Subject: Scale and reject station for our carton lines

Hello,

We build end-of-line packing equipment for food and household goods. Customers keep asking us to catch cartons with a missing or extra item before they reach the pallet. We need a conveyor checkweigher, followed by a driven roller table from which wrong-weight cartons are sent off sideways, to the front, onto our own chute. We expect to sell 200 a year. It should be a mid-priced machine.

Cartons are 300 to 450 mm long, 200 to 400 wide and 100 to 350 high, and weigh up to 25 kg. They arrive singly at up to 30 a minute, on a line that runs at 35 m/min. We want each weighed on the move to ±5 g.

The conveyors before and after are 780 mm high, on floors that can be out by 30 mm. The station may take up 1500 mm along the line and 1050 mm across it, doors shut. It must weigh less than 150 kg, because some lines stand on mezzanines. The site has 220 V, 50 Hz single phase and air at 6 bar.

The halls are dry but draughty, and machines are wiped down with damp cloths every day. Someone will sooner or later lean on the end of the scale, with up to 100 kg, and it has to survive that. Belts get cut, so line staff must be able to change one without disturbing the weighing parts.

The operator stands at the front, sets the limits on a screen, and needs an emergency stop within reach. Nobody should be able to reach moving machinery while it runs, and both power and air must lock off.

Regards,
Purchasing, packing lines

The designer's answer:

**What the line asks of a moving scale**

At 35 m/min a carton moves 583 mm/s, and 30 a minute come 1167 mm apart. I size the drives for 40 m/min and the load for 30 kg (300 N), to keep a margin. The hard cases are a short reading, a 5 g error band (0.05 N) beside a reject that pushes with hundreds of newtons, and a person leaning on the belt's end.

**Keeping the reject's kick out of the reading**

1. *Two stands with no link.* One common frame would be cheaper and stay aligned by itself. But the pusher's 400 N is 8000 times the error band, and a shared frame would lead it straight to the cell. Weigher and table therefore stand on four levelling feet each, with 12 mm between deck and conveyor. Both are welded from 40 x 40 x 1.5 stainless tube. About 14.5 m at 1.8 kg/m makes 26 kg.

2. *Belt, drums and motor all ride on one load cell.* A motor on the stand would pull on the weighed part through its drive belt. Four corner cells would have to be matched and trimmed against one another. One 100 kg single-point cell, rated for platforms to 800 x 800, covers a conveyor 690 long and 500 wide. The motor's cable hangs in a slack loop.

3. *Draught shields on the stand only.* 1 mm stainless sheets surround the cell and touch nothing that is weighed. The front one hangs on rings, and one screw keeps it there: the belt runs 9 mm above the cradle's struts, so the shield mustn't come off without a tool. The shields end 300 mm under the belt, and a hand could come up inside them. A 1 mm sheet welded into the stand stops it. Dirt falls through its 30 mm holes, which lie 298 under the belt, where 120 is enough.

**Reading a carton in under a third of a second**

4. *Drums 620 apart.* A 450 mm carton is wholly between the drum axes for 170 mm, or 0.29 s. A longer belt gives more time but uses up the 1500 mm.

5. *Belt 450 wide on 66 mm crowned drums.* Its fabric underside slides on a 1.5 mm stainless bed. On a worn belt (friction 0.3) with 10 N of drag, the torque is (90 + 10) N x 0.034 m = 3.4 N m. A 90 W motor with a 7.5:1 gearhead gives 3.85 N m through a 1:1 toothed belt.

**Letting people lean on a delicate cell**

6. *Stops that a carton should never reach.* A bolt on a post stands 1.3 mm under each corner of the weighed part. Two studs pass through the load plate, with nuts 0.4 mm below and 0.6 mm above it. Run up to the plate, the nuts lock it for transport. How far a 30 kg carton at the belt's end bends the cell has still to be worked out against these gaps, as a touch would spoil the reading.

7. *The conveyor lifts off its cradle.* It rests on the cradle's two cheeks, located by four pins and held by two toggle latches. Its sides are 60 high inside a 66 high belt loop, so the belt slides off sideways once the take-up is run in and its clamp screws are out. Cell and motor stay put.

**Sweeping a carton off within 1050 mm of depth**

8. *A rodless cylinder under the rollers.* A rod cylinder behind the plate needs its 450 stroke again as body length. From the plate's back at 248 behind the centreline it would reach 698. With the front feet at 338, that is 1036 before piston and caps, which take it past 1050. The rodless cylinder lies below, and two 10 mm uprights rise either side of the middle roller to carry the plate.

9. *Stroke 450, bore 32.* The plate's face stops 210 in front of the centreline, and the deck ends at 250. The middle of a 200 wide carton is then 60 past the edge, so it tips onto the chute; a stroke of 400 would leave only 10. At 5 bar the bore gives 804 mm² x 0.5 N/mm² = 400 N, against 90 N for 30 kg at friction 0.3.

10. *Two 16 mm rods take the tipping.* From the cylinder's axis to the plate's middle is 206 mm, so 400 N makes 82 N m. Shared by two rods with bush centres 75 apart, that is 550 N a bush, against its 774 N rating.

11. *Seven rollers of 50 at 88.9 pitch.* A 300 mm carton always has three under it. The pitch is seven links of 08B chain, so equal closed loops join neighbouring rollers. A held 30 kg carton takes 90 N x 0.025 m = 2.25 N m; the 5:1 gear motor gives 2.55.

**Controls, and fingers**

12. *Column behind the belt.* It stands on the weigher's frame, with the screen leaning back 12°. The stop button, or opening the column's door, drops both motor drives and vents the cylinder. Reset alone moves nothing. The main switch and the air valve take padlocks.

13. *Closed drives.* The chains run in a case with a clear comb round the rollers, and the toothed belt has its own guard. The outfeed shield ends 30 below the point where the belt runs in under the drive drum.

**Making 200 a year**

- Frames: tube sawn, drilled and TIG welded; passivated.
- Shields, covers, column, tray and brackets: 304 sheet, laser cut and bent, with no dedicated tooling. Slots and wide holes take up ±3 mm of weld scatter across the stands.
- Load plate, cheeks, conveyor sides, take-up blocks, carriage and end plates: 6061-T6, milled and anodised, with bearing and rod seats cut in the same set-up as their datum faces where possible.
- Sprocket heads and roller caps: acetal, turned, with the teeth milled. I don't open a mould for 1400 of each a year.
- Cell base: zinc-plated steel. Motor sprocket: C45.
- Bought: load cell, gear motors, inverters, 18 sealed bearings, ball bushes, belts, chains, pneumatics, sensors, touch panel, switchgear, locks and feet.

**Order of assembly**

1. Weld both stands; set rivet nuts and feet.
2. Bolt the pusher's tray to its rails, then build the slide and bolt it in; add table motor, valve and filter.
3. Fit the panels. Build the deck with its rollers aside, lower it on, then fit chains, covers, comb, pusher plate and hood.
4. Bolt on the cell with its stops, then the cradle with its motor.
5. Seat the conveyor on its pins; fit latches, toothed belt and guard.
6. Mount and wire the column.
7. Fit the shields, plug in the table, level, anchor, set the stops and calibrate.

**Check against the brief**

- Carton sizes and 25 kg: met for weighing; belt 450 wide, drives and structure sized for 30 kg. To be tested at the reject: the plate meets a 200 wide carton 140 mm into its stroke, and could topple one that is 350 high.
- 35 m/min: met; the motors reach 40 m/min at about 50 Hz.
- 30 a minute with rejects: to be tested. The next carton reaches the plate's edge after 867 mm, or 1.49 s; the pusher should be out and back in about 1.1 s. If the rollers keep turning, a carton runs on up to 290 mm during the 0.5 s sweep, so the trigger must lead it.
- ±5 g: to be tested. The motor's vibration is on the cell, the belt's top is open to draughts, and the controller's firmware is still to be written.
- 780 mm line height, floor out by 30: met; the feet adjust 65 down and 45 up.
- 1500 x 1050: missed once the table is guarded. It is about 1325 x 930 without the guard, but the tunnels must outreach an arm, 850 mm, and from the plate to the permitted outline there are only about 420 mm along the line and 250 to the front. Before release the buyer must be asked for the missing room, over the next conveyor and the chute.
- Under 150 kg: estimated at 103 to 118 kg without the table's guard, which leaves 32 kg for it; to be weighed with it on.
- 220 V and 6 bar: met; the machine draws 3.1 A at most, behind a 6 A breaker, and the regulator is set to 5 bar.
- Damp wiping: to be tested; the outside is mostly stainless, and the column's door is sealed.
- 100 kg leaning on the end: to be tested. I estimate 85% of the cell's rated stress for 100 kg on the infeed end and 136% in the worst case, where 150% is safe. The stops must be set with a feeler gauge on site.
- Belt change by line staff: met in layout, provided the tunnel over the weigh belt opens for it; the time is to be tested.
- Emergency stop within reach: missed; it is about 670 mm back from the front shield, across the belt and its cartons. Before release a second stop button must go at the weigher's front, in series with the first. Its place, clear of the front shield as that lifts off, and its cable's way to the safety relay have still to be worked out.
- Limits set on a screen from the front: missed; the touch panel is about 730 mm back from the front shield, further than the stop button. It must move to where the operator can touch it past the tunnel, and its new mount and cables aren't in the model yet.
- No access to moving machinery: missed at the reject table, behind the weigh belt and under its outfeed end. The plate and its slots between the rollers are open and can crush a hand, so before release the machine must get its own guard round the table, with tunnels for the cartons, one of them over the weigh belt, and a door for the daily wipe, interlocked like the column's. The tunnel over the weigh belt must also cover the 72 mm gap between conveyor and rear shield, where a hand gets down to the belt's underside. The guard must also close the 60 mm gap between the stands, from below too: there a hand can reach through the 30 mm over the outfeed shield to the cradle's struts, which lie only about 155 mm in, where a slot that high asks for 850. What carries the guard, and how long its tunnels are, has to be worked out once the buyer has given the room. The model still lacks the second stop button, the touch panel's new mount, and the table's guard with its tunnels and door.
- Power and air lock off: met; the mains inlet and its wires to the main switch stay live until the cord is pulled, so the inlet's back is booted and labelled.
- Price: not costed; parts and labour must be priced for 200 a year, and the buyer asked what sum "mid-priced" stands for.

The table must also be anchored. 400 N at 0.84 m over feet 525 apart lifts the front pair with 640 N, more than half the whole machine's weight without the table's guard.

design.py (build123d, millimetres) builds the pieces and their assembly, and ends with product, the parts list, where each made piece names the folder of its shop programs. Its other words: bodies: what moves as one, the first standing still; joins: how the copies of a body hold; joints: a tree, each at 0 in the pose drawn; flexible: thin and springy; stops: copies that meet at the end of a range; couples: gears, screws, belts and cables; followers: pushed along until they touch; order: each copy with the way it comes from, and how far; show: about six seconds of the product at work; in_place: wound, tied or threaded where it sits; carries: the load of its use; yearly: how many are made in a year; spec: the ratings, loads, sizes and flows of such a product; turn: leaves its place by turning; drives: what moves each axis; tools: tool points with their payload; harnesses: wires and cables with their ends, holds and runs, cut to length. Part 1 of 8:

FILE: design.py
"""Conveyor checkweigher for cartons to 30 kg, with a driven roller table and an air pusher that rejects.

The origin lies on the floor under the middle of the weigh belt. Cartons run toward -x and are rejected toward -y.
"""
import math
from collections import namedtuple
from functools import cache

from build123d import *


UP, DOWN, LEFT, RIGHT, FRONT, REAR = (0, 0, 1), (0, 0, -1), (-1, 0, 0), (1, 0, 0), (0, -1, 0), (0, 1, 0)
BOTH = (-1, 1)
ON = (Align.CENTER, Align.CENTER, Align.MIN)
UNDER = (Align.CENTER, Align.CENTER, Align.MAX)
LINE_Z = 780  # top of belt and rollers
FINGER_GAP = 26  # what the pusher leaves open at the ends of its stroke, ISO 13854

# ---- Standard parts, by thread
PITCH = {3: 0.5, 4: 0.7, 5: 0.8, 6: 1, 8: 1.25, 16: 2}
CLEAR = {3: 3.4, 4: 4.5, 5: 5.5, 6: 6.6, 8: 9, 16: 17}
COUNTERBORE = {5: (10, 5.5), 6: (11, 6.5)}  # across, deep
CAP_HEAD = {3: (5.5, 2.5), 4: (7, 3), 5: (8.5, 4), 6: (10, 5), 8: (13, 6)}  # ISO 4762: head, key
BUTTON_HEAD = {3: (5.7, 1.65, 2), 4: (7.6, 2.2, 2.5), 5: (9.5, 2.75, 3), 6: (10.5, 3.3, 4), 8: (14, 4.4, 5)}  # ISO 7380: head, height, key
HEXAGON = {4: (7, 2.8, 3.2), 6: (10, 4, 5.2), 8: (13, 5.3, 6.8), 16: (24, 10, 14.8)}  # ISO 4017 and 4032: flats, head, nut
WASHER = {5: (5.3, 10, 1), 6: (6.4, 12, 1.6), 8: (8.4, 16, 1.6)}  # ISO 7089
THICK_WASHER = (8.4, 23, 4)  # DIN 6340, M8
FLANGE_NUT = (17.9, 1.2, 7.6, 11.1)  # DIN 6926, M8, self-locking: flange, its edge, thread, height
WELD_STUD = {4: (5.5, 10), 6: (7.5, 20)}  # ISO 13918: flange, length
RIVET_NUT = {5: (7, 10, 1, 5.6, 1.3, 5.5), 8: (11, 16, 1.5, 9, 1.9, 8)}  # hole, head, head height, neck's bore, collar, thread
CLINCH = {4: (5.4, 7.9), 5: (6.4, 8.7)}  # self-clinching nut: hole, body
SUNK_HEAD = 2.24  # ISO 10642: head over thread
BEARING = {6001: (12, 28, 8, 17.1), 6002: (15, 32, 9, 20.4)}  # bore, outside, width, over the inner ring
G18, G14 = (9.73, 0.907), (13.16, 1.337)  # pipe threads G1/8 and G1/4
SEAT_5, SEAT_8 = RIVET_NUT[5][2], RIVET_NUT[8][2]  # what is screwed to a rivet nut lies on its head
CIRCLIP_T, CIRCLIP_GROOVE, CIRCLIP_SLOT = 1.2, 29.4, 1.3  # DIN 472, bore 28
SPRING_PIN_D, SPRING_PIN_L, SPRING_PIN_WALL = 3, 10, 0.6  # ISO 8752

# ---- Fits, on the diameter
PLUG_PRESS, ACETAL_PRESS = 0.08, 0.1  # journals in the drums; in the rollers, the pinned sprocket heads and the caps, which the bearings keep in
JOURNAL_PRESS, HOUSING_PLAY = 0.012, 0.012  # drum bearings: the inner rings turn and are tight, m5; the outer rings stand still and slide in, H7
AXLE_PLAY, CAP_PRESS = 0.02, 0.1  # roller bearings: the inner rings stand still and slide on, the outer rings are tight in acetal
PIN_PRESS, PIN_PLAY, BUSH_PLAY, ROD_PLAY, NOSE_PLAY = 0.02, 0.5, 0.02, 0.03, 0.5
DRUM_FLOAT, ROLLER_FLOAT = 0.2, 0.5  # along the axis: room behind an outer ring, so that no length's tolerance loads the balls
LEAD = 0.5  # lead-in chamfer of seats and shaft ends
SHEET_BREAK = 0.2  # brushed off the cut edges that a hand meets, on sheets too large for the tumbler

# ---- Tube and feet of both stands
TUBE, TUBE_WALL, TUBE_R, VENT_D = 40, 1.5, 3, 4
WELD_SCATTER = 3  # a welded stand holds its width and depth to this, either way; what is screwed across it has slots
PLUG, FOOT_PLUG_T, DECK_PLUG_T, CAP_T = 36.8, 5, 8, 2
LOW_RAIL_RISE = 90  # middle of the low rails above the legs' ends
FOOT_D, FOOT_RIM, FOOT_H, FOOT_TOP_D = 100, 10, 32, 28
FOOT_BOSS_X, FOOT_BOSS_D, FOOT_BOSS_H, FOOT_HOLE = 35, 17, 25, 10.5
STEM_D, STEM_NECK, STEM_FLATS, STEM_SEAT, STEM_HEX, STEM_TOP = 16, 13, 20, 16, (37, 49), 200

# ---- Weigher's stand
STAND_W, STAND_D, STAND_Y0, STAND_Z0, STAND_Z1 = 625, 780, -308, 130, 550
STAND_Y1, STAND_Y = STAND_Y0 + STAND_D, STAND_Y0 + STAND_D / 2
LEG_X, LEG_YS = (STAND_W - TUBE) / 2, (STAND_Y0 + TUBE / 2, STAND_Y1 - TUBE / 2)
LOW_RAIL_Z, TOP_RAIL_Z = STAND_Z0 + LOW_RAIL_RISE, STAND_Z1 - TUBE / 2
BEARER_Y, BEARER_BOLT_X, CELL_PAD = 52, 100, (40, 36)  # the pads under the cell's base reach from wall to wall of the bearers
STUB_X, STUB_L, STUB_HOLE = 127.5, 100, 11
PAD_W, PAD_L, PAD_T, PAD_Y, PAD_BOLT_Y = 25, 164, 8, 486, 70  # the column stands on two of them
STAND_FOOT_TURNS = (35, 20, -20, 0)

# ---- Draught shields
SHIELD_T, SHIELD_R, SHIELD_Z0, SHIELD_Z1 = 1, 2, 410, 772
SHIELD_SIDE, FRONT_LIP, REAR_LIP = 33, 50, 35
FRONT_SHIELD_Y, REAR_SHIELD_Y = STAND_Y0 - SEAT_5 - SHIELD_T, 357
FRONT_SHIELD_NUT = [(0, 5)]  # in the upper front rail, for the screw that keeps the front shield on its rings
HAND_Z, HAND_T, HAND_LIP, HAND_Y1, HAND_WAY = SHIELD_Z0 + 2, 1, 15, 350, 25  # the guard under the weigh belt; the cables pass its rear wall in ways this wide
HAND_HOLE, HAND_PITCH, HAND_ROWS = 30, 50, 12  # ISO 13857 asks for 120 to the belt
REAR_SHIELD_Z0 = STAND_Z1 + 2
END_SHIELD_T, END_SHIELD_LIP, END_SHIELD_INSET = 1, 12, 4
INFEED_SHIELD_Z1, OUTFEED_SHIELD_Z1 = 695, 680  # where the belt runs in under the drive drum it keeps 30 from the shield, so that no finger is drawn in
END_SHIELD_X = STAND_W / 2 + SEAT_5 + END_SHIELD_T  # outer face
SHIELD_X = END_SHIELD_X + SHIELD_T
SHIELD_SCREW_IN = LEG_YS[0] - FRONT_SHIELD_Y
LEG_SCREW_ZS, UPPER_SCREW_Z = (425, 485, 535), 665
REAR_SCREW_Y, REAR_SCREW_ZS = REAR_SHIELD_Y - SHIELD_SCREW_IN, (580, UPPER_SCREW_Z)
END_SCREW_YS = (45, REAR_SCREW_Y)
HOOK_RING, HOOK_PLAY, HOOK_LEAN, HOOK_DEEP, HOOK_TRAVEL = (5.2, 7, 5), 1, 30, 13, 30  # the front shield hangs on rings under the screw heads, in slots that lean
FRONT_SHIELD_X = END_SHIELD_X + (HOOK_RING[2] + SHIELD_T) / 2  # its flanges lie midway on the rings, so the stand may be 4 wider or narrower
HOOK_WAY = (0, -math.sin(math.radians(HOOK_LEAN)), math.cos(math.radians(HOOK_LEAN)))

# ---- Weigh conveyor
BELT_W, BELT_T = 450, 2
DRUM_X, DRUM_D, DRUM_L = 310, 66, 460
DRUM_BORE, DRUM_SEAT, DRUM_SEAT_L, CROWN, CROWN_L, DRUM_BREAK = 60, 61.5, 12, 0.4, 115, 0.3
JOURNAL_SHOULDER, JOURNAL_RECESS = 19, (50, 6)
DRUM_Z = LINE_Z - BELT_T - DRUM_D / 2
SIDE_H, SIDE_T, SIDE_Y0 = 60, 16, 234
SIDE_Y1, SIDE_Z0 = SIDE_Y0 + SIDE_T, DRUM_Z - SIDE_H / 2
SIDE_END, TAKE_UP_X = 263, 268
FORK_X, FORK_H, FORK_R, TONGUE_X, TONGUE_R, TONGUE_PLAY = 188, 36, 7, 216, 3.5, 0.1
CLAMP_XS, TAKE_UP_TRAVEL = (228, 250), 10
BEARING_RELIEF, RELIEF_DEPTH = 26, 11
BAR_XS, BAR_W, BAR_H, BAR_SCREW_ZS = (-170, 0, 170), 12, 40, (0, 20)
BED_T, BED_L, BED_LIP = 1.5, 544, 15
BED_TAB_X, BED_TAB_W, BED_TAB_H, BED_SCREW_Z = 85, 100, 28, 15

# ---- Load cell and cradle
BASE_L, BASE_W, BASE_T, BASE_HEAD, BASE_WINDOW, BASE_WINDOW_X = 230, 140, 10, (36, 200), (110, 70), -30
BASE_Z0 = STAND_Z1 + PAD_T
BASE_Z1 = BASE_Z0 + BASE_T
CELL_L, CELL_W, CELL_H, CELL_THREAD = 188, 62, 62, 20
CELL_END_X, CELL_BOLTS = 71, (25, 42)  # middle of each end's four bolts; their pitch along and across
SPACER_L, SPACER_T, SPACER_R, SPACER_SUNK, SPACER_PLAY = 46, 7, 7, 1, 0.6
CELL_Z = BASE_Z1 + SPACER_T - SPACER_SUNK
LOAD_X, LOAD_L, LOAD_T = -CELL_END_X, 80, 25
LOAD_Z = CELL_Z + CELL_H + SPACER_T - SPACER_SUNK
STOP_Y, STOP_GAP, LIFT_GAP, STOP_STUD_L, STOP_HOLE = 88, 0.4, 0.6, 130, 14  # two studs pass through the load plate, with a nut below and a nut above it; run up to the plate, they lock it for transport
CHEEK_T, CHEEK_HALF, CHEEK_EDGE, CHEEK_SCREW_XS = 10, 185, 35, (-30, -10, 10, 30)  # the screws from the load plate's middle
CHEEK_Y0 = SIDE_Y1 - CHEEK_T
TILT_X = -265  # the conveyor tilts off its pins about this corner, which lies so that the toothed belt isn't stretched
LOBE_H = 26  # above the flat that meets its overload stop
MOTOR_LOBE = [(TILT_X, 0), (-305, -4), (-305, -LOBE_H), (-278, -LOBE_H), (-255, -54), (-232, -140), (-124, -140)]  # it carries the motor and closes the belt guard
CORNER_STOP_Y, CORNER_GAP, STOP_POST_L = CHEEK_Y0 + CHEEK_T / 2, 1.3, 90  # a stop on a post under each corner of the conveyor takes what lands or leans on its ends
STRUT_X, STRUT_Z, STRUT_D = 150, 693, 16
PIN_X, PIN_D, PIN_L = 130, 6, 20
LATCH_DROP, LATCH_SCREW_X, KEEPER_RISE, KEEPER_SCREW_X = 24, 16, 17, 6
LATCH_PIVOT = (3 - LATCH_DROP, 6.5)

# ---- Gear motors (90 frame) and toothed belt
GEAR_W, GEAR_L, GEAR_OFFSET, GEAR_BOLTS, GEAR_BOSS, GEAR_THREAD = 90, 60, 18, 73.5, 34, 14
MOTOR_L, MOTOR_AMPS = 145, 0.6  # 90 W, for belt and rollers alike
SHAFT_D, SHAFT_L = 12, 40
KEY_W, KEY_L, KEY_SUNK, KEY_AT, HUB_KEYWAY = 4, 20, 2.5, 23, 1.8  # keyed shaft 12
KEY_TOP = SHAFT_D / 2 - KEY_SUNK + KEY_W
MOTOR_SLOT, BELT_SLACK = 8, 4  # travel that tensions belt or chain; more toward the drum lets the belt over the flanges
PULLEY_TEETH, PULLEY_OD, PULLEY_GROOVE, PULLEY_FACE, PULLEY_FLANGE, PULLEY_HUB = 24, 37.05, 2.16, 17, (42, 1.5), (27, 8)  # HTD 5M
TOOTH_PITCH, TOOTH_BELT_W, TOOTH_BELT_TEETH = 5, 15, 90
TOOTH_BELT_C = (TOOTH_BELT_TEETH - PULLEY_TEETH) * TOOTH_PITCH / 2
TOOTH_BELT_DIP = 37  # degrees, from the drum down to the motor
BELT_MOTOR_X = -DRUM_X + TOOTH_BELT_C * math.cos(math.radians(TOOTH_BELT_DIP))
BELT_MOTOR_Z = DRUM_Z - TOOTH_BELT_C * math.sin(math.radians(TOOTH_BELT_DIP))
PULLEY_Y = SIDE_Y1 + 2
GUARD_W, GUARD_H, GUARD_T, GUARD_POSTS, POST_D = 54, 34, 1, (73, 103), 10

# ---- Control column
COLUMN_W, COLUMN_Y0, COLUMN_TOP, COLUMN_CREASE, COLUMN_LEAN, COLUMN_R, COLUMN_T = 295, 397, 1468, 1210, 12, 35, 1.2
COLUMN_D, COLUMN_Z0, FLOOR_T = 180, STAND_Z1 + PAD_T, 3
COLUMN_Y1, COLUMN_H, COLUMN_IN = COLUMN_Y0 + COLUMN_D, COLUMN_TOP - COLUMN_Z0, COLUMN_W - 2 * COLUMN_T
COLUMN_BOLTS = [(a * STUB_X, PAD_Y + b * PAD_BOLT_Y) for b in BOTH for a in BOTH]  # in the floor's corners, where the walls stiffen it
GLAND_SPOTS, GLAND_HOLE, GLAND_GRIP = [(45, 505), (62, 552)], 16.3, (6.2, 18)  # belt motor, load cell; the seal's bore and its height
HOST_SPOT, INLET_SPOT, INLET_CUT, INLET_SCREW_X, INLET_T = (15, 552), (-45, 550), (27.5, 20), 20, 3  # inlet IEC 60320 C14
BOOT_L, BOOT_WALL, BOOT_GRIP, BOOT_MOUTH, LIVE_LABEL, LIVE_LABEL_SPOT = 48, 2, 1.3, (20, 11), (40, 25), (-10, 505)
SIDE_SOCKET_Z, SIGNAL_SOCKET_Y, MOTOR_SOCKET_Y, ENTRY_SOCKET_Y = 612, 432, 490, 457  # the table plugs in on the left, the entry sensor on the right
SERVICE_YS, SERVICE_Z = (490, 456), 1214  # Ethernet and USB in 22 holes
HMI_W, HMI_H, HMI_T, HMI_R, HMI_UP, SCREEN_W, SCREEN_H, OVERLAY_H, HMI_LAMP = 200, 155, 6, 8, 132, 174, 98, 108, (-75, 62)
HMI_CUT, HMI_DEEP, HMI_CLAMP_X = (192, 138), 32, 60
HMI_PORTS = {"D-sub 9": (-30, 17, 8.4, 6), "RJ45": (10, 11.9, 6.9, 13), "USB-A": (35, 12.5, 5.1, 12), "pluggable 5.08 3": (82, 15.5, 9, 8)}  # below: x, wide, high, deep
ESTOP_X, ESTOP_Z, ESTOP_HEAD, LEGEND_D, LEGEND_T = 78, 1180, 40, 60, 1
ESTOP_HOLE, ESTOP_TRAVEL = 22.5, 5  # 22 hole
RESET_Y, RESET_Z, RESET_D, RESET_TRAVEL = 490, 1290, 17, 3  # on the right side, in a 22 hole
ISOLATOR_Y, ISOLATOR_Z, ISOLATOR_W, ISOLATOR_T, ISOLATOR_RING, ISOLATOR_SCREWS = 452, 1162, 64, 6, 25, 52
LABEL_X, LABEL_Z, LABEL_W, LABEL_H = -103, 1176, 84, 58
DOOR_W, DOOR_H, DOOR_Z, DOOR_DEEP, DOOR_GAP, DOOR_LAP, DOOR_SWING = 270, 850, 1005, 12, 1, 13, 170
OPENING, OPENING_R, RIM_H, SEAL_W, SEAL_T = (DOOR_W - 2 * DOOR_LAP, DOOR_H - 2 * DOOR_LAP), 12, 9, 15, 6
DOOR_Y = COLUMN_Y1 + DOOR_GAP + DOOR_DEEP  # outer face
HINGE_D, HINGE_L, HINGE_PIN, HINGE_FIN, HINGE_RISE = 10, 30, 6, 5.5, 300
HINGE_X, HINGE_Y = DOOR_W / 2 + HINGE_FIN, COLUMN_Y1 + HINGE_FIN
LOCK_X, LOCK_RISE, LOCK_D, LOCK_FLATS = -100, 250, 19, 16
SWITCH_X, SWITCH_Z, SWITCH_D, SWITCH_L, SWITCH_GAP, MAGNET_D, MAGNET_T = -95, 1395, 18, 36, 2, 20, 6  # door switch M18
SWITCH_TAB_W, SWITCH_TAB_L, SWITCH_TAB_T = 32, 58, 2

# ---- Gear plate in the column, as seen from the door
PLATE_W, PLATE_H, PLATE_T, PLATE_Z, PLATE_OFF, PLATE_CORNERS, PLATE_PROP = 240, 550, 2, 870, 10, (210, 520), (0, -25)
DUCT_W, DUCT_H, LONG_DUCT, CROSS_DUCT, LONG_DUCT_X, CROSS_DUCT_YS = 25, 60, 470, 188, 107.5, (-55, 110)
DUCT_SLOT, DUCT_PITCH, LONG_DUCT_HOLES, CROSS_DUCT_HOLES = 10, 15, (-200, 0, 200), (-70, 70)
DIN_W, DIN_H = 35, 7.5  # DIN rail 35 x 7.5
MAIN_RAIL_L, MAIN_RAIL_AT, MAIN_RAIL_HOLES = 186, (0, sum(CROSS_DUCT_YS) / 2), (-80, 80)
SUPPLY_RAIL_L, SUPPLY_RAIL_AT, SUPPLY_RAIL_HOLES = 48, (67, 205), (-14, 14)
Device = namedtuple("Device", "wide high deep nose shoulder poles pitch levels")  # levels: heights of the rows of wire entries
DEVICES = {"End stop": Device(8, 45, 30, 30, 18, 0, 0, ()),
           "Terminal": Device(5.2, 47.7, 42, 33.4, 31.5, 1, 5.3, (20,)),
           "Safety relay": Device(22.5, 99, 114, 60, 80, 4, 5, (38, 48)),
           "Contactor": Device(45, 58, 73, 35, 51, 5, 8.6, (38,)),
           "Circuit breaker": Device(35.6, 85, 68, 45, 44, 2, 17.8, (24,)),
           "Power supply": Device(40, 90, 100, 70, 88, 3, 7.5, (75,))}
DEVICES["Earth terminal"] = DEVICES["Terminal"]
MAIN_ROW, ROW_GAP = ["End stop", *["Terminal"] * 6, "Safety relay", "Contactor", "Circuit breaker", "End stop", *["Earth terminal"] * 4, "End stop"], 0.1
VFD_W, VFD_H, VFD_D, VFD_HOUSING, VFD_HOLES, VFD_X, VFD_Y = 72, 143, 122, 119, (60, 131), 45, -175
VFD_ENTRIES = {"mains": (15, 1, 100, 3, 7.5), "bus": (-15, 1, 70, 3, 3.5), "motor": (0, -1, 95, 4, 7.5)}  # x, above or below, z, poles, pitch
BOARD_W, BOARD_H, BOARD_T, BOARD_AT, BOARD_OFF = 130, 100, 1.6, (-25, 215), 8
BOARD_HOLES = [(k * (BOARD_W / 2 - 5), s * (BOARD_H / 2 - 5)) for k in (-1, 0, 1) for s in BOTH]

# ---- Reject table; x from its middle
TABLE_X, TABLE_W, TABLE_D, TABLE_Y0, TABLE_Z0, TABLE_Z1, MID_RAIL_Z = -662, 570, 565, -245, 135, 697, 575  # the rollers take the belt's whole width, and the front channel stands outside it
TABLE_Y1, TABLE_Y = TABLE_Y0 + TABLE_D, TABLE_Y0 + TABLE_D / 2
TABLE_LEG_X, TABLE_LEG_YS = (TABLE_W - TUBE) / 2, (TABLE_Y0 + TUBE / 2, TABLE_Y1 - TUBE / 2)
TABLE_LOW_Z, MID_TOP, MID_INNER_Y = TABLE_Z0 + LOW_RAIL_RISE, MID_RAIL_Z + TUBE / 2, TABLE_Y1 - TUBE
TABLE_FOOT_TURNS = (-35, 35, 0, 35)
PANEL_T, PANEL_H, PANEL_GAP = 1, 99, 1
PANEL_FOOT, PANEL_LIP = 28, 7
FRONT_PANEL_SCREW, SIDE_PANEL_SCREW, REAR_PANEL_SCREW, REAR_PANEL_X, REAR_PANEL_L = 190, 175, 55, 165, 158
DECK_L, DECK_T, DECK_OUT, DECK_H, DECK_LIP = 620, 2, 5, 75, 12
DECK_FOOT, DECK_BOLT_BACK, REAR_DECK_H, REAR_DECK_LIP, REAR_DECK_OUT = 50, 9, 100, 22, 45
GUSSET_L, GUSSET_H, GUSSET_TIP, GUSSET_T, GUSSET_LAP = 40, 25, 10, 3, 30  # they carry the rear channel behind the legs
DECK_Y0, DECK_Y1, DECK_BOLT_YS = TABLE_Y0 - DECK_OUT, TABLE_Y1 + REAR_DECK_OUT, [y + DECK_BOLT_BACK for y in TABLE_LEG_YS]
COVER_T, COVER_D, COVER_LIP, COVER_SCREW_X, COVER_SCREW_IN = 1.5, 70, 17, 299, 13
COVER_Z = TABLE_Z1 + REAR_DECK_H + COVER_T

# ---- Table rollers and their chains
CHAIN_PITCH, CHAIN_ROLLER, CHAIN_INNER, CHAIN_LINK, CHAIN_PLATE, CHAIN_PIN = 12.7, 8.51, 7.75, 11.3, (11.8, 1.55), (4.45, 17)  # 08B-1
LOOP_SPAN, MOTOR_SPAN, CHAIN_DIP = 7, 10, 58  # pitches between sprockets; degrees from the last roller down to the motor
ROLLERS, ROLLER_D, ROLLER_PITCH = 7, 50, LOOP_SPAN * CHAIN_PITCH
ROLLER_Z = LINE_Z - ROLLER_D / 2
ROLLER_XS = [(k - (ROLLERS - 1) / 2) * ROLLER_PITCH for k in range(ROLLERS)]
ROLLER_WALL, ROLLER_SEAT, ROLLER_SEAT_L, ROLLER_L, ROLLER_RIM = 1.2, 48, 20, 531, 2
HEAD_PIN_IN, HEAD_PIN_SUNK = 8, 0.1  # the pin through tube and sprocket head, from the tube's end
AXLE_D, AXLE_BAR, AXLE_L, SLEEVE_BORE, SLEEVE_D, SLEEVE_L, HUB_BORE = 12, 14, DECK_Y1 - DECK_Y0 - 2 * DECK_T, 12.2, 16, 12, 22
AXLE_Y = DECK_Y0 + DECK_T
ROLLER_Y0 = AXLE_Y + SLEEVE_L + ROLLER_RIM
ROLLER_Y1 = ROLLER_Y0 + ROLLER_L
HEAD_L = AXLE_Y + AXLE_L - SLEEVE_L - ROLLER_Y1
SPROCKET_TEETH, SPROCKET_OD, SPROCKET_T, SPROCKET_HUB, CHAIN_YS = 14, 61.8, 7, 40, (319.5, 341.5)
SPROCKET_R = CHAIN_PITCH / 2 / math.sin(math.pi / SPROCKET_TEETH)
MOTOR_HUB_L, MOTOR_HUB_SCREW = 18, 9  # from the middle of the teeth
TABLE_MOTOR_X = ROLLER_XS[0] + MOTOR_SPAN * CHAIN_PITCH * math.cos(math.radians(CHAIN_DIP))
TABLE_MOTOR_Z = ROLLER_Z - MOTOR_SPAN * CHAIN_PITCH * math.sin(math.radians(CHAIN_DIP))
TABLE_MOTOR_Y, MOUNT_X, MOUNT_T, MOUNT_LOW, MOUNT_TOP, MOUNT_BOLT_X = TABLE_Y1 + SEAT_8, -REAR_PANEL_X, 3, 17, 117, 50

# ---- Chain case: the rear deck channel is its trough, and the drive cover closes it round the motor's sprocket
ROLLER_GAP, TROUGH_H, CHAIN_WAY, CHAIN_WAY_X = 2, 48, (98, 23), -229
COMB_T, COMB_H, COMB_R, COMB_SCREW_XS, COMB_SCREW_Z = 4, 93, 5, (ROLLER_PITCH / 2, 1.5 * ROLLER_PITCH, 300), 14  # clear finger guard
DRIVE_COVER_X, DRIVE_COVER_W, DRIVE_COVER_H, DRIVE_COVER_D, DRIVE_COVER_LAP, DRIVE_COVER_SCREW_X = -220, 126, 97, 40, 24, 50

# ---- Pusher: its plate, and its slide between the rollers, are open, so the table needs a guard before release
PUSHER_W, PUSHER_H, PUSHER_T, PUSHER_R, PUSHER_Z0, PUSHER_SCREW_ZS = 150, 105, 8, 5, 785, (805, 859)
PUSHER_Y, PUSHER_BEVEL = BELT_W / 2 + 15, 5  # parked, it stands clear of the widest carton
UPRIGHT_X, UPRIGHT_T, PUSHER_SINK = 33, 10, 12.2
UPRIGHT_NECK, UPRIGHT_TOP, UPRIGHT_KNEE, UPRIGHT_SCREW_YS, UPRIGHT_TAIL, UPRIGHT_ROOM = 15, 872, 25, (-48, -16, 16), 27, 5
UPRIGHT_WAY = 2 * (UPRIGHT_X + FINGER_GAP) + UPRIGHT_T
STROKE, CYLINDER_STROKE = 450, 500  # the buffers stop the carriage before the piston meets a cap
CYLINDER_Y, CYLINDER_Z, BARREL_D = -199, 632, 33.6  # rodless cylinder, bore 32
END_CAP_W, END_CAP_L, NOSE_D, NOSE_L, SLIDER_W, SLIDER_L, SLIDER_BOLTS = 40, 22, 26, 20, 60, 80, (36, 36)
CYLINDER_L = CYLINDER_STROKE + SLIDER_L + 2 * END_CAP_L
NOSE_FLOAT = 2  # the rods space the end plates; the cylinder is nutted to the front one, and its rear nose slides in the other
SLIDE_L = CYLINDER_L + NOSE_FLOAT
CARRIAGE_Y = CYLINDER_Y + (SLIDE_L + STROKE) / 2
CARRIAGE_W, CARRIAGE_L, CARRIAGE_LOW, CARRIAGE_DECK, CARRIAGE_TOP = 140, 120, -12, 36, 58  # heights from the cylinder's axis
SADDLE_W, RIB_W = SLIDER_W + 2, 2 * UPRIGHT_X - UPRIGHT_T
DOG_HOLE = (10.5, 7)  # across, deep
ROD_X, ROD_RISE, ROD_D, ROD_SEAT, BUSH_D, BUSH_L, BUFFER_D, BUFFER_GRIP = 52, 13, 16, 4, 28, 37, 34, 0.4  # bush seat LM16
GREASE_RING_L, GREASE_RING_BORE, GREASE_GROOVE, GREASE_HOLE = 38, 20, (25, 4), 3
BUFFER_L, BUSH_END = (SLIDE_L - CARRIAGE_L - STROKE) / 2, GREASE_RING_L / 2 + BUSH_L
ABSORBER_D, ABSORBER_L, ABSORBER_THREAD, ABSORBER_ROD, ABSORBER_OUT, ABSORBER_STROKE = 12, 52, (3, 44), 3.2, 17, 10  # M12 x 1; its thread's start and length
ABSORBER_Z, ABSORBER_USED, ABSORBER_LUG = 45, 9, 24  # the buffers stop the carriage before an absorber bottoms
END_PLATE_W, END_PLATE_T, END_PLATE_TOP, END_PLATE_SCREW_ZS = 160, 12, 61, (-20, 0)
TRAY_T, TRAY_H, TRAY_Y0, TRAY_Y1, TRAY_BOLT_X = 2, 52, -234, 445, 50
TRAY_Z = MID_TOP + SEAT_8
END_PLATE_YS = (CYLINDER_Y - END_PLATE_T / 2, CYLINDER_Y + SLIDE_L + END_PLATE_T / 2)
PORT_YS, PORT_HOLE = (CYLINDER_Y + END_CAP_L / 2, CYLINDER_Y + CYLINDER_L - END_CAP_L / 2), 26
TARGET_Y, TARGET_Z = -50, -6  # the steel bolt head on the carriage's flank that the sensors see
SENSOR_D, SENSOR_L, SENSOR_GAP = 12, 45, 1.5  # sensor M12
SENSOR_YS, SENSOR_Z = (CARRIAGE_Y + TARGET_Y - STROKE, CARRIAGE_Y + TARGET_Y), CYLINDER_Z + TARGET_Z
HOOD_W, HOOD_D, HOOD_H, HOOD_Y, HOOD_SCREW_X = 178, 138, 96, 326, 72

# ---- Air supply and carton sensors
FILTER_X, FILTER_Y, BOWL_D, BOWL_Z0, DRAIN_L = -114, 249, 32, 427, 20
FILTER_Z, FILTER_W, FILTER_NECK, HANGER_W, HANGER_T, HANGER_SCREW_X = 507, 40, 30, 58, 3, 17
VALVE_X, VALVE_Z, VALVE_BODY, VALVE_HOLES = 130, 527, (67, 35, 22), [(-11, -13), (11, -13)]
VALVE_OUT_X, VALVE_EXHAUST_X, VALVE_PLATE, VALVE_PLATE_SCREW_X = 11.25, 19.5, (80, 90, 3), 28
EYE_Z, EYE_BODY, EYE_HOLES, EYE_ARM_W, EYE_ARM_T, EYE_ARM_STEP, EYE_SCREW_Y = 706, (31, 20, 10.8), 25.4, 44, 3, 22, 12
ENTRY_X, ENTRY_Y, ENTRY_BEAM = 294, 270, 4  # the entry sensor looks across the belt, this far above it
ENTRY_ARM_W, ENTRY_ARM_L, ENTRY_SCREW_ZS, ENTRY_SLOT = 30, 44, (652, 680), 10
ENTRY_Z = LINE_Z + ENTRY_BEAM - EYE_BODY[2] / 2
DUMP_L, DUMP_FLATS, DUMP_BALL, DUMP_AT, DUMP_BORE, DUMP_LEVER = 44, 20, 13, 18, 7, (17, 45)  # dump valve; its lever's height and length
SOFT_START_L, SOFT_START_W = 45, 28
HOSE_D, HOSE_IN, FITTING_L, ELBOW_L, ELBOW_RISE, THROTTLE_RISE = 8, 17, 20, 25, 14, 26  # push-in 8
BOX_SIZE, BOX_AT, BOX_SCREW_X, BOX_PORT_XS, BOX_TRUNK_X = (161, 30, 16), (85, 28), 74, (-60, -42, -24, -6, 12, 30), 54  # sensor box on the tray's flank

# ---- What holds and earths the wiring
TIE_BASE, TIE_BASE_T, TIE_H, TIE_PITCH = 19, 1.5, 4.5, 120
TIE_LUG_W, TIE_LUG_T, TIE_STUD_Y = 10, 3, 12
STUD_FLANGE, RING_T = 0.8, 1
RING_Z = STUD_FLANGE + HEXAGON[6][2]  # the ring terminal lies between two nuts


# ---- Helpers
def facing(way, *points, x=None):
    """A place at each point, with its z along way."""
    return [Plane(origin=p, x_dir=x, z_dir=way).location for p in points]


def at(way, point, x=None):
    return facing(way, point, x=x)[0]


def row(place, count, pitch):
    """Places along the x of place, about its origin."""
    return [place * Pos((k - (count - 1) / 2) * pitch, 0) for k in range(count)]


def grid(pitches, at=(0, 0)):
    """The four corners of a hole pattern."""
    return [(at[0] + a * pitches[0] / 2, at[1] + b * pitches[1] / 2) for a in BOTH for b in BOTH]


def drill(places, d, depth):
    """Holes that go in against each place's z."""
    with Locations(*places):
        Cylinder(d / 2, depth, align=UNDER, mode=Mode.SUBTRACT)


def tap(places, d, depth):
    """Blind threads; the core hole goes three pitches further."""
    drill(places, d, depth)
    drill(places, round(d - PITCH[d], 1), depth + 3 * PITCH[d])


def counterbore(places, d, depth):
    drill(places, CLEAR[d], depth)
    drill(places, *COUNTERBORE[d])


def seat(places, d, depth):
    """Fitting bores with a lead-in."""
    drill(places, d, depth)
    with Locations(*places):
        Cone(d / 2, d / 2 + LEAD, LEAD, align=UNDER, mode=Mode.SUBTRACT)


def turned(*points):
    """A half section of (radius, height), to revolve about z."""
    with BuildSketch(Plane.XZ) as half:
        Polygon(*points, align=None)
    return half.sketch


def folded(plane, points, t, radii=None):
    """The section of a bent sheet on plane. The metal lies left of the points; inside radii are t unless given."""
    face = [Vector(*p) for p in points]
    lefts = [(b - a).normalized().rotate(Axis.Z, 90) for a, b in zip(face, face[1:])]
    back = [p + (a + b) * (t / (1 + a.dot(b))) for p, a, b in zip(face, lefts[:1] + lefts, lefts + lefts[-1:])]
    with BuildSketch(plane) as section:
        Polygon(*face, *back[::-1], align=None)
        for k, r in enumerate(radii or [t] * (len(points) - 2), 1):
            inside, outside = (back[k], face[k]) if lefts[k - 1].cross(lefts[k]).Z > 0 else (face[k], back[k])
            fillet(section.vertices().sort_by_distance(inside)[0], r)
            fillet(section.vertices().sort_by_distance(outside)[0], r + t)
    return section.sketch


def break_outline(sheet, t, edge):
    """Breaks a sheet's outline on both skins; an edge of 0 leaves it as cut. Holes stay square, as clinch nuts need them, and so do the roots of slits."""
    if edge:
        cut = sheet.faces().filter_by(lambda face: 2 * face.area < t * sum(side.length for side in face.edges()))
        rims, skins = cut.edges(), sheet.faces() - cut
        chamfer([side for skin in skins for side in skin.outer_wire().edges() if side in rims and side.length > 1.2 * t], edge)


def hexagon(flats, z=0):
    with BuildSketch(Plane.XY.offset(z)) as outline:
        RegularPolygon(flats / 2, 6, major_radius=False)
    return outline.sketch


def keyseat(z):
    """The floor of a key's seat in a shaft along z; it opens toward +x."""
    with BuildSketch(Plane.YZ.offset(SHAFT_D / 2 - KEY_SUNK)) as outline:
        with Locations((0, z)):
            SlotOverall(KEY_L, KEY_W, rotation=90)
    return outline.sketch


def keyed_bore(length):
    """Keyed hub 12, along z, with the keyway toward +x."""
    Cylinder(SHAFT_D / 2, length, mode=Mode.SUBTRACT)
    Box(SHAFT_D / 2 + HUB_KEYWAY, KEY_W, length, align=(Align.MIN, Align.CENTER, Align.CENTER), mode=Mode.SUBTRACT)


# ---- Standard parts
@cache
def make_cap_screw(d, length):
    head, key = CAP_HEAD[d]
    with BuildPart() as screw:
        Cylinder(head / 2, d, align=ON)
        Cylinder(d / 2, length, align=UNDER)
        extrude(hexagon(key, d), amount=-d / 2, mode=Mode.SUBTRACT)
    return screw.part


@cache
def make_button_screw(d, length):
    head, high, key = BUTTON_HEAD[d]
    with BuildPart() as screw:
        with BuildSketch(Plane.XZ):
            with BuildLine():
                Polyline((0.62 * key, high), (0, high), (0, -length), (d / 2, -length), (d / 2, 0), (head / 2, 0), (head / 2, 0.15 * high))
                RadiusArc((head / 2, 0.15 * high), (0.62 * key, high), -0.6 * head)
            make_face()
        revolve(axis=Axis.Z)
        extrude(hexagon(key, high), amount=-0.6 * high, mode=Mode.SUBTRACT)
    return screw.part


@cache
def make_sunk_screw(d, length):
    with BuildPart() as screw:
        revolve(turned((0, -length), (d / 2, -length), (d / 2, (1 - SUNK_HEAD) * d / 2), (SUNK_HEAD * d / 2, 0), (0, 0)), Axis.Z)
        extrude(hexagon(BUTTON_HEAD[d][2]), amount=-0.45 * d, mode=Mode.SUBTRACT)
    return screw.part


@cache
def make_hex_bolt(d, length):
    with BuildPart() as bolt:
        extrude(hexagon(HEXAGON[d][0]), amount=HEXAGON[d][1])
        Cylinder(d / 2, length, align=UNDER)
    return bolt.part


@cache
def make_set_screw(d, length):
    with BuildPart() as screw:
        Cylinder(d / 2, length, align=UNDER)
        extrude(hexagon(d / 2), amount=-2.3, mode=Mode.SUBTRACT)
    return screw.part


@cache
def make_nut(d, flats=None, high=None):
    flats, high = flats or HEXAGON[d][0], high or HEXAGON[d][2]
    with BuildPart() as nut:
        revolve(turned((d / 2, 0), (0.48 * flats, 0), (0.6 * flats, 0.06 * flats), (0.6 * flats, high - 0.06 * flats), (0.48 * flats, high), (d / 2, high)), Axis.Z)
        extrude(hexagon(flats), amount=high, mode=Mode.INTERSECT)
    return nut.part


@cache
def make_ring(bore, outside, high, edge=0):
    """A washer, sleeve or bush that stands on z = 0."""
    with BuildPart() as ring:
        Cylinder(outside / 2, high, align=ON)
        Hole(bore / 2)
        if edge:
            chamfer(ring.edges().filter_by(GeomType.CIRCLE), edge)
    return ring.part


def make_inner_ring(number):
    bore, _, width, shoulder = BEARING[number]
    return make_ring(bore, shoulder, width, 0.3)


def make_outer_ring(number):
    _, outside, width, shoulder = BEARING[number]
    return make_ring(shoulder + 0.1, outside, width, 0.3)


@cache
def make_circlip():
    """Sprung into its groove, with its gap toward -y."""
    r = CIRCLIP_GROOVE / 2
    with BuildPart() as clip:
        with BuildSketch():
            Circle(r)
            with Locations((0, -0.6)):
                Circle(r - 2.3, mode=Mode.SUBTRACT)
            with Locations(*[(s * 4.7, -11) for s in BOTH]):  # lugs for the pliers
                Circle(2.2)
                Circle(1, mode=Mode.SUBTRACT)
            Rectangle(5.4, r, align=(Align.CENTER, Align.MAX), mode=Mode.SUBTRACT)
        extrude(amount=CIRCLIP_T)
    return clip.part


@cache
def make_grease_nipple():
    with BuildPart() as nipple:
        revolve(turned((0, -5.5), (3, -5.5), (3, 3), (2.45, 4.4), (2.45, 5.8), (3.25, 6.8), (3.25, 7.9), (1.6, 10.5), (0, 10.5)), Axis.Z)
        extrude(hexagon(7), amount=3)
        drill(facing(DOWN, (0, 0, -5.5)), 2.5, 8.5)
    return nipple.part


@cache
def make_rivet_nut(d):
    """As set: its neck has folded to a collar behind the tube's wall, and has drawn the thread up to it."""
    hole, head, high, neck, collar, threaded = RIVET_NUT[d]
    with BuildPart() as nut:
        Cylinder(head / 2, high, align=ON)
        Cylinder(hole / 2, TUBE_WALL + collar + threaded, align=UNDER)
        with Locations((0, 0, -TUBE_WALL)):
            Cylinder(1.35 * hole / 2, collar, align=UNDER)
        Hole(d / 2)
        drill([Pos(0, 0, high)], neck, high + TUBE_WALL + collar)
    return nut.part


@cache
def make_clinch_nut(d):
    hole, body = CLINCH[d]
    with BuildPart() as nut:
        Cylinder(body / 2, 2, align=ON)
        Cylinder(hole / 2, 0.9, align=UNDER)
        Hole(d / 2)
    return nut.part


@cache
def make_weld_stud(d):
    flange, length = WELD_STUD[d]
    with BuildPart() as stud:
        Cylinder(flange / 2, STUD_FLANGE, align=ON)
        Cylinder(d / 2, length, align=ON)
    return stud.part


@cache
def make_threaded_rod(d, length):
    with BuildPart() as rod:
        Cylinder(d / 2, length, align=UNDER)
        chamfer(rod.edges().filter_by(GeomType.CIRCLE), LEAD)
    return rod.part


@cache
def make_flange_nut():
    """Its flange lies on z = 0; the collar on top holds the nylon ring."""
    flange, edge, threaded, high = FLANGE_NUT
    collar = HEXAGON[8][0] / 2 - LEAD
    with BuildPart() as nut:
        revolve(turned((0, 0), (flange / 2, 0), (flange / 2, edge), (collar, 2 * edge), (collar, high - 1), (collar - 1, high), (0, high)), Axis.Z)
        extrude(hexagon(HEXAGON[8][0]), amount=threaded)
        Hole(8 / 2)
    return nut.part


@cache
def make_guide_pin():
    with BuildPart() as pin:
        Cylinder(PIN_D / 2, PIN_L, align=ON)
        chamfer(pin.edges().filter_by(GeomType.CIRCLE), 0.6)
    return pin.part


@cache
def make_spring_pin():
    """As fitted, from z = 0 down, with its slot toward -y."""
    with BuildPart() as pin:
        Cylinder(SPRING_PIN_D / 2, SPRING_PIN_L, align=UNDER)
        chamfer(pin.edges().filter_by(GeomType.CIRCLE), SPRING_PIN_WALL / 2)
        Hole(SPRING_PIN_D / 2 - SPRING_PIN_WALL)
        Box(0.36, SPRING_PIN_D, SPRING_PIN_L, align=(Align.CENTER, Align.MAX, Align.MAX), mode=Mode.SUBTRACT)
    return pin.part


@cache
def make_key():
    with BuildPart() as key:
        extrude(keyseat(0), amount=KEY_W)
    return key.part


# ---- Tubes, plugs and feet
def tube_section(plane):
    with BuildSketch(plane) as section:
        RectangleRounded(TUBE, TUBE, TUBE_R)
        RectangleRounded(TUBE - 2 * TUBE_WALL, TUBE - 2 * TUBE_WALL, TUBE_R - TUBE_WALL, mode=Mode.SUBTRACT)
    return section.sketch


def rail(length, top=(), side=(), back=()):
    """A tube along x about its middle. Rivet nut holes are (x, thread), in the top and in the sides toward -y and +y; a rail without any has a vent below."""
    with BuildPart() as tube:
        extrude(tube_section(Plane.YZ), amount=length / 2, both=True)
        for x, d in top:
            drill(facing(UP, (x, 0, TUBE / 2)), RIVET_NUT[d][0], TUBE_WALL)
        for s, holes in zip(BOTH, (side, back)):
            for x, d in holes:
                drill(facing((0, s, 0), (x, s * TUBE / 2, 0)), RIVET_NUT[d][0], TUBE_WALL)
        if not top and not side:
            drill(facing(DOWN, (0, 0, -TUBE / 2)), VENT_D, TUBE_WALL)
    return tube.part


def leg(length, heights=()):
    """A tube that stands on z = 0, with M5 rivet nut holes toward +x."""
    with BuildPart() as tube:
        extrude(tube_section(Plane.XY), amount=length)
        for z in heights:
            drill(facing(RIGHT, (TUBE / 2, 0, z)), RIVET_NUT[5][0], TUBE_WALL)
    return tube.part


def plug(thick, hole=0, y=0):
    """A plate that is let into a tube's end, flush at z = 0."""
    with BuildPart() as plate:
        with BuildSketch():
            RectangleRounded(PLUG, PLUG, TUBE_R - TUBE_WALL)
        extrude(amount=-thick)
        if hole:
            drill([Pos(0, y)], hole, thick)
    return plate.part


@cache
def make_foot_plug():
    return plug(FOOT_PLUG_T, CLEAR[STEM_D])


@cache
def make_deck_plug():
    return plug(DECK_PLUG_T, 8, DECK_BOLT_BACK)  # M8


@cache
def make_stop_plug():
    return plug(DECK_PLUG_T, 8)  # M8


@cache
def make_tube_cap():
    return plug(CAP_T)


@cache
def make_foot_base():
    with BuildPart() as base:
        with BuildSketch(Plane.XZ) as half:
            Polygon((0, 0), (FOOT_D / 2, 0), (FOOT_D / 2 - 1, FOOT_RIM), (FOOT_TOP_D / 2, FOOT_H), (0, FOOT_H), align=None)
            fillet([v for v in half.vertices() if v.X > 0 and v.Y > 0], 4)
        revolve(axis=Axis.Z)
        with GridLocations(2 * FOOT_BOSS_X, 0, 2, 1):  # anchor holes
            Cylinder(FOOT_BOSS_D / 2, FOOT_BOSS_H, align=ON)
            Hole(FOOT_HOLE / 2)
        drill([Pos(0, 0, FOOT_H)], STEM_NECK, FOOT_H - STEM_SEAT)
    return base.part


@cache
def make_foot_stem():
    with BuildPart() as stem:
        revolve(turned((0, STEM_SEAT), (STEM_NECK / 2, STEM_SEAT), (STEM_NECK / 2, STEM_HEX[1]), (STEM_D / 2, STEM_HEX[1]), (STEM_D / 2, STEM_TOP), (0, STEM_TOP)), Axis.Z)
        extrude(hexagon(STEM_FLATS, STEM_HEX[0]), amount=STEM_HEX[1] - STEM_HEX[0])
    return stem.part


# ---- Weigher's stand and shields
@cache
def make_front_leg():
    return leg(STAND_Z1 - STAND_Z0, [z - STAND_Z0 for z in LEG_SCREW_ZS])


@cache
def make_rear_leg():
    return leg(STAND_Z1 - STAND_Z0)


@cache
def make_cross_rail():
    """The upper front rail's hole takes the front shield's screw; the other rails are turned, and have it below as a vent."""
    return rail(STAND_W - 2 * TUBE, side=FRONT_SHIELD_NUT)


@cache
def make_bearer_rail():
    """The holes under the pads make room for the tips of the base's screws, and vent the tube."""
    with BuildPart() as tube:
        extrude(tube_section(Plane.YZ), amount=STAND_W / 2 - TUBE, both=True)
        drill([Pos(s * BEARER_BOLT_X, 0, TUBE / 2) for s in BOTH], STUB_HOLE, TUBE_WALL)
    return tube.part


@cache
def make_cell_pad():
    with BuildPart() as pad:
        with BuildSketch():
            RectangleRounded(*CELL_PAD, 5)
        extrude(amount=PAD_T)
        Hole(8 / 2)  # M8
    return pad.part


@cache
def make_low_side_rail():
    return rail(STAND_D - 2 * TUBE)


@cache
def make_top_side_rail():
    return rail(STAND_D - 2 * TUBE, top=[(y - STAND_Y, 5) for y in END_SCREW_YS])


@cache
def make_stop_post():
    return leg(STOP_POST_L)


@cache
def make_column_stub():
    """The hole on top makes room for the tip of the column's screw, and vents the tube."""
    with BuildPart() as tube:
        extrude(tube_section(Plane.YZ), amount=STUB_L / 2, both=True)
        drill([Pos(PAD_Y + PAD_BOLT_Y - STAND_Y1 - STUB_L / 2, 0, TUBE / 2)], STUB_HOLE, TUBE_WALL)
    return tube.part


@cache
def make_column_pad():
    with BuildPart() as pad:
        with BuildSketch():
            RectangleRounded(PAD_W, PAD_L, 5)
        extrude(amount=PAD_T)
        with GridLocations(0, 2 * PAD_BOLT_Y, 1, 2):  # M8
            Hole(8 / 2)
    return pad.part


def make_hand_guard():
    """It keeps hands from coming up to the weigh belt. Its underside lies on z = 0, and its rear wall rises to the rear shield."""
    rails, behind_legs, relief = STAND_Z1 - TUBE - HAND_Z, STAND_Y0 + TUBE, 2 * HAND_T + 0.5
    with BuildPart() as guard:
        extrude(folded(Plane.YZ, [(STAND_Y0, HAND_LIP), (STAND_Y0, 0), (HAND_Y1, 0), (HAND_Y1, rails + TUBE)], HAND_T), amount=STAND_W / 2 - relief, both=True)
        with Locations(*[(s * STAND_W / 2, STAND_Y0, 0) for s in BOTH]):  # room for the front legs
            Box(2 * TUBE, 2 * TUBE, 3 * HAND_LIP, mode=Mode.SUBTRACT)
        with Locations(*[(s * STAND_W / 2, HAND_Y1, rails) for s in BOTH]):  # room for the side rails and the cables along them
            Box(2 * (TUBE + HAND_WAY), 2 * TUBE, 2 * TUBE, align=ON, mode=Mode.SUBTRACT)
        extrude(folded(Plane.XZ.offset(relief - HAND_Y1), [(-STAND_W / 2, HAND_LIP), (-STAND_W / 2, 0), (STAND_W / 2, 0), (STAND_W / 2, HAND_LIP)], HAND_T), amount=HAND_Y1 - relief - behind_legs)
        with Locations((0, (behind_legs + HAND_Y1) / 2)):  # dirt falls through
            with GridLocations(HAND_PITCH, HAND_PITCH, HAND_ROWS, HAND_ROWS):
                Hole(HAND_HOLE / 2)
    return guard.part


def shield(z0, lip, half):
    """A pan with its face on y = 0 and its top at z = 0, folded toward +y."""
    bend, low = SHIELD_R + SHIELD_T, z0 - SHIELD_Z1
    with BuildPart() as pan:
        extrude(folded(Plane.YZ, [(lip, 0), (0, 0), (0, low)], SHIELD_T, [SHIELD_R]), amount=half, both=True)
        with Locations(*[(s * half, 0, -bend) for s in BOTH]):  # a slit parts the lip from each side flange
            Box(2 * bend, 2 * bend, -low, align=UNDER, mode=Mode.SUBTRACT)
        extrude(folded(Plane.XY.offset(low), [(-half, SHIELD_SIDE), (-half, 0), (half, 0), (half, SHIELD_SIDE)], SHIELD_T, [SHIELD_R] * 2), amount=-low - bend - SHIELD_T)
    return pan.part


def make_front_shield(edge=SHEET_BREAK):
    """With its screw out it lifts off, which frees the conveyor's front latch and the screws that track the belt."""
    half, wide = FRONT_SHIELD_X, HOOK_RING[1] + HOOK_PLAY
    blank = shield(SHIELD_Z0, FRONT_LIP, half)
    with BuildPart() as pan:
        add(blank)
        with BuildSketch(Plane.YZ):
            with Locations(*[Pos(SHIELD_SCREW_IN, z - SHIELD_Z1) * Rot(0, 0, HOOK_LEAN - 90) * Pos(-HOOK_RING[1] / 2, 0) for z in (*LEG_SCREW_ZS, UPPER_SCREW_Z)]):
                SlotOverall(HOOK_TRAVEL + wide, wide, align=(Align.MIN, Align.CENTER))
                with Locations((HOOK_DEEP, 0)):  # a wide mouth, which leaves the hook blunt
                    Rectangle(HOOK_TRAVEL, 2 * wide, align=Align.MIN)
        extrude(amount=half, both=True, mode=Mode.SUBTRACT)
        with BuildSketch(Plane.XZ):  # the screw that holds it
            with Locations(*[(x, TOP_RAIL_Z - SHIELD_Z1) for x, _ in FRONT_SHIELD_NUT]):
                SlotCenterToCenter(2 * WELD_SCATTER, CLEAR[5])
        extrude(amount=-SHIELD_T, mode=Mode.SUBTRACT)
        break_outline(pan, SHIELD_T, edge)
    return pan.part


def make_rear_shield(edge=SHEET_BREAK):
    blank = shield(REAR_SHIELD_Z0, REAR_LIP, SHIELD_X)
    with BuildPart() as pan:
        add(blank)
        drill(facing(RIGHT, *[(SHIELD_X, SHIELD_SCREW_IN, z - SHIELD_Z1) for z in REAR_SCREW_ZS]), CLEAR[5], 2 * SHIELD_X)
        break_outline(pan, SHIELD_T, edge)
    return pan.part

def end_shield(top):
    """Outer face on x = 0, lower edge at z = 0."""
    high, y0, y1 = top - SHIELD_Z0, FRONT_SHIELD_Y + END_SHIELD_INSET, REAR_SHIELD_Y - END_SHIELD_INSET
    with BuildPart() as sheet:
        extrude(folded(Plane.XZ.offset(-y1), [(0, 0), (0, high), (-END_SHIELD_LIP, high)], END_SHIELD_T), amount=y1 - y0)
        drill(facing(RIGHT, *[(0, LEG_YS[0], z - SHIELD_Z0) for z in LEG_SCREW_ZS]), CLEAR[5], END_SHIELD_T)
        with BuildSketch(Plane.YZ):
            with Locations(*[(y, TOP_RAIL_Z - SHIELD_Z0) for y in END_SCREW_YS]):
                SlotCenterToCenter(2 * WELD_SCATTER, CLEAR[5])
        extrude(amount=-END_SHIELD_T, mode=Mode.SUBTRACT)
        drill(facing(RIGHT, (0, LEG_YS[0], UPPER_SCREW_Z - SHIELD_Z0), *[(0, REAR_SCREW_Y, z - SHIELD_Z0) for z in REAR_SCREW_ZS]), CLINCH[5][0], END_SHIELD_T)
    return sheet.part


def make_infeed_shield(edge=SHEET_BREAK):
    blank = end_shield(INFEED_SHIELD_Z1)
    with BuildPart() as sheet:
        add(blank)
        drill(facing(RIGHT, *[(0, ENTRY_Y, z - SHIELD_Z0) for z in ENTRY_SCREW_ZS]), CLINCH[5][0], END_SHIELD_T)  # entry sensor's bracket
        break_outline(sheet, END_SHIELD_T, edge)
    return sheet.part


def make_outfeed_shield(edge=SHEET_BREAK):
    other = end_shield(OUTFEED_SHIELD_Z1)
    with BuildPart() as sheet:
        mirror(other, about=Plane.YZ)
        break_outline(sheet, END_SHIELD_T, edge)
    return sheet.part


# ---- Load cell and cradle
CELL_OUTLET = at(RIGHT, (CELL_L / 2 + 10, 0, CELL_H / 2))
STOP_SPOTS, CORNER_SPOTS = [(LOAD_X, s * STOP_Y) for s in BOTH], grid((2 * LEG_X, 2 * CORNER_STOP_Y))
MOTOR_BOLTS = grid((GEAR_BOLTS, GEAR_BOLTS), (0, -GEAR_OFFSET))  # about a gear motor's shaft


def spacer_seat(x, z):
    """The outline of the flat recess that takes a spacer."""
    with BuildSketch(Plane.XY.offset(z)) as outline:
        with Locations((x, 0)):
            RectangleRounded(SPACER_L + SPACER_PLAY, CELL_W + SPACER_PLAY, SPACER_R)
    return outline.sketch


def make_cell_base():
    with BuildPart() as plate:
        with BuildSketch() as outline:
            Rectangle(BASE_L, BASE_W)
            with Locations((LOAD_X, 0)):  # the head carries the stop studs
                Rectangle(*BASE_HEAD)
            fillet(outline.vertices(), 10)
            with Locations((BASE_WINDOW_X, 0)):  # dirt falls through, and can't prop the cell's free end
                RectangleRounded(*BASE_WINDOW, 15, mode=Mode.SUBTRACT)
        extrude(amount=BASE_T)
        extrude(spacer_seat(CELL_END_X, BASE_T), amount=-SPACER_SUNK, mode=Mode.SUBTRACT)
        with Locations(*grid((2 * BEARER_BOLT_X, 2 * BEARER_Y)), *grid(CELL_BOLTS, (CELL_END_X, 0))):
            Hole(CLEAR[8] / 2)
        with Locations(*STOP_SPOTS):  # M8
            Hole(8 / 2)
    return plate.part


@cache
def make_cell_spacer():
    with BuildPart() as spacer:
        with BuildSketch():
            RectangleRounded(SPACER_L, CELL_W, SPACER_R)
        extrude(amount=SPACER_T)
        with Locations(*grid(CELL_BOLTS)):
            Hole(CLEAR[8] / 2)
    return spacer.part


def make_load_cell():
    """The end toward +x is screwed down; the window leaves two parallel links."""
    with BuildPart() as cell:
        with BuildSketch(Plane.XZ):
            with Locations((0, CELL_H / 2)):
                Rectangle(CELL_L, CELL_H)
                Rectangle(54, 36, mode=Mode.SUBTRACT)
                with GridLocations(54, 0, 2, 1):
                    SlotOverall(54, 26, rotation=90, mode=Mode.SUBTRACT)
        extrude(amount=CELL_W / 2, both=True)
        drill(facing(DOWN, *[(x, y, 0) for x, y in grid(CELL_BOLTS, (CELL_END_X, 0))]), 8, CELL_THREAD)
        drill(facing(UP, *[(x, y, CELL_H) for x, y in grid(CELL_BOLTS, (-CELL_END_X, 0))]), 8, CELL_THREAD)
        with Locations(CELL_OUTLET):
            Cylinder(5, 10, align=UNDER)
    return cell.part
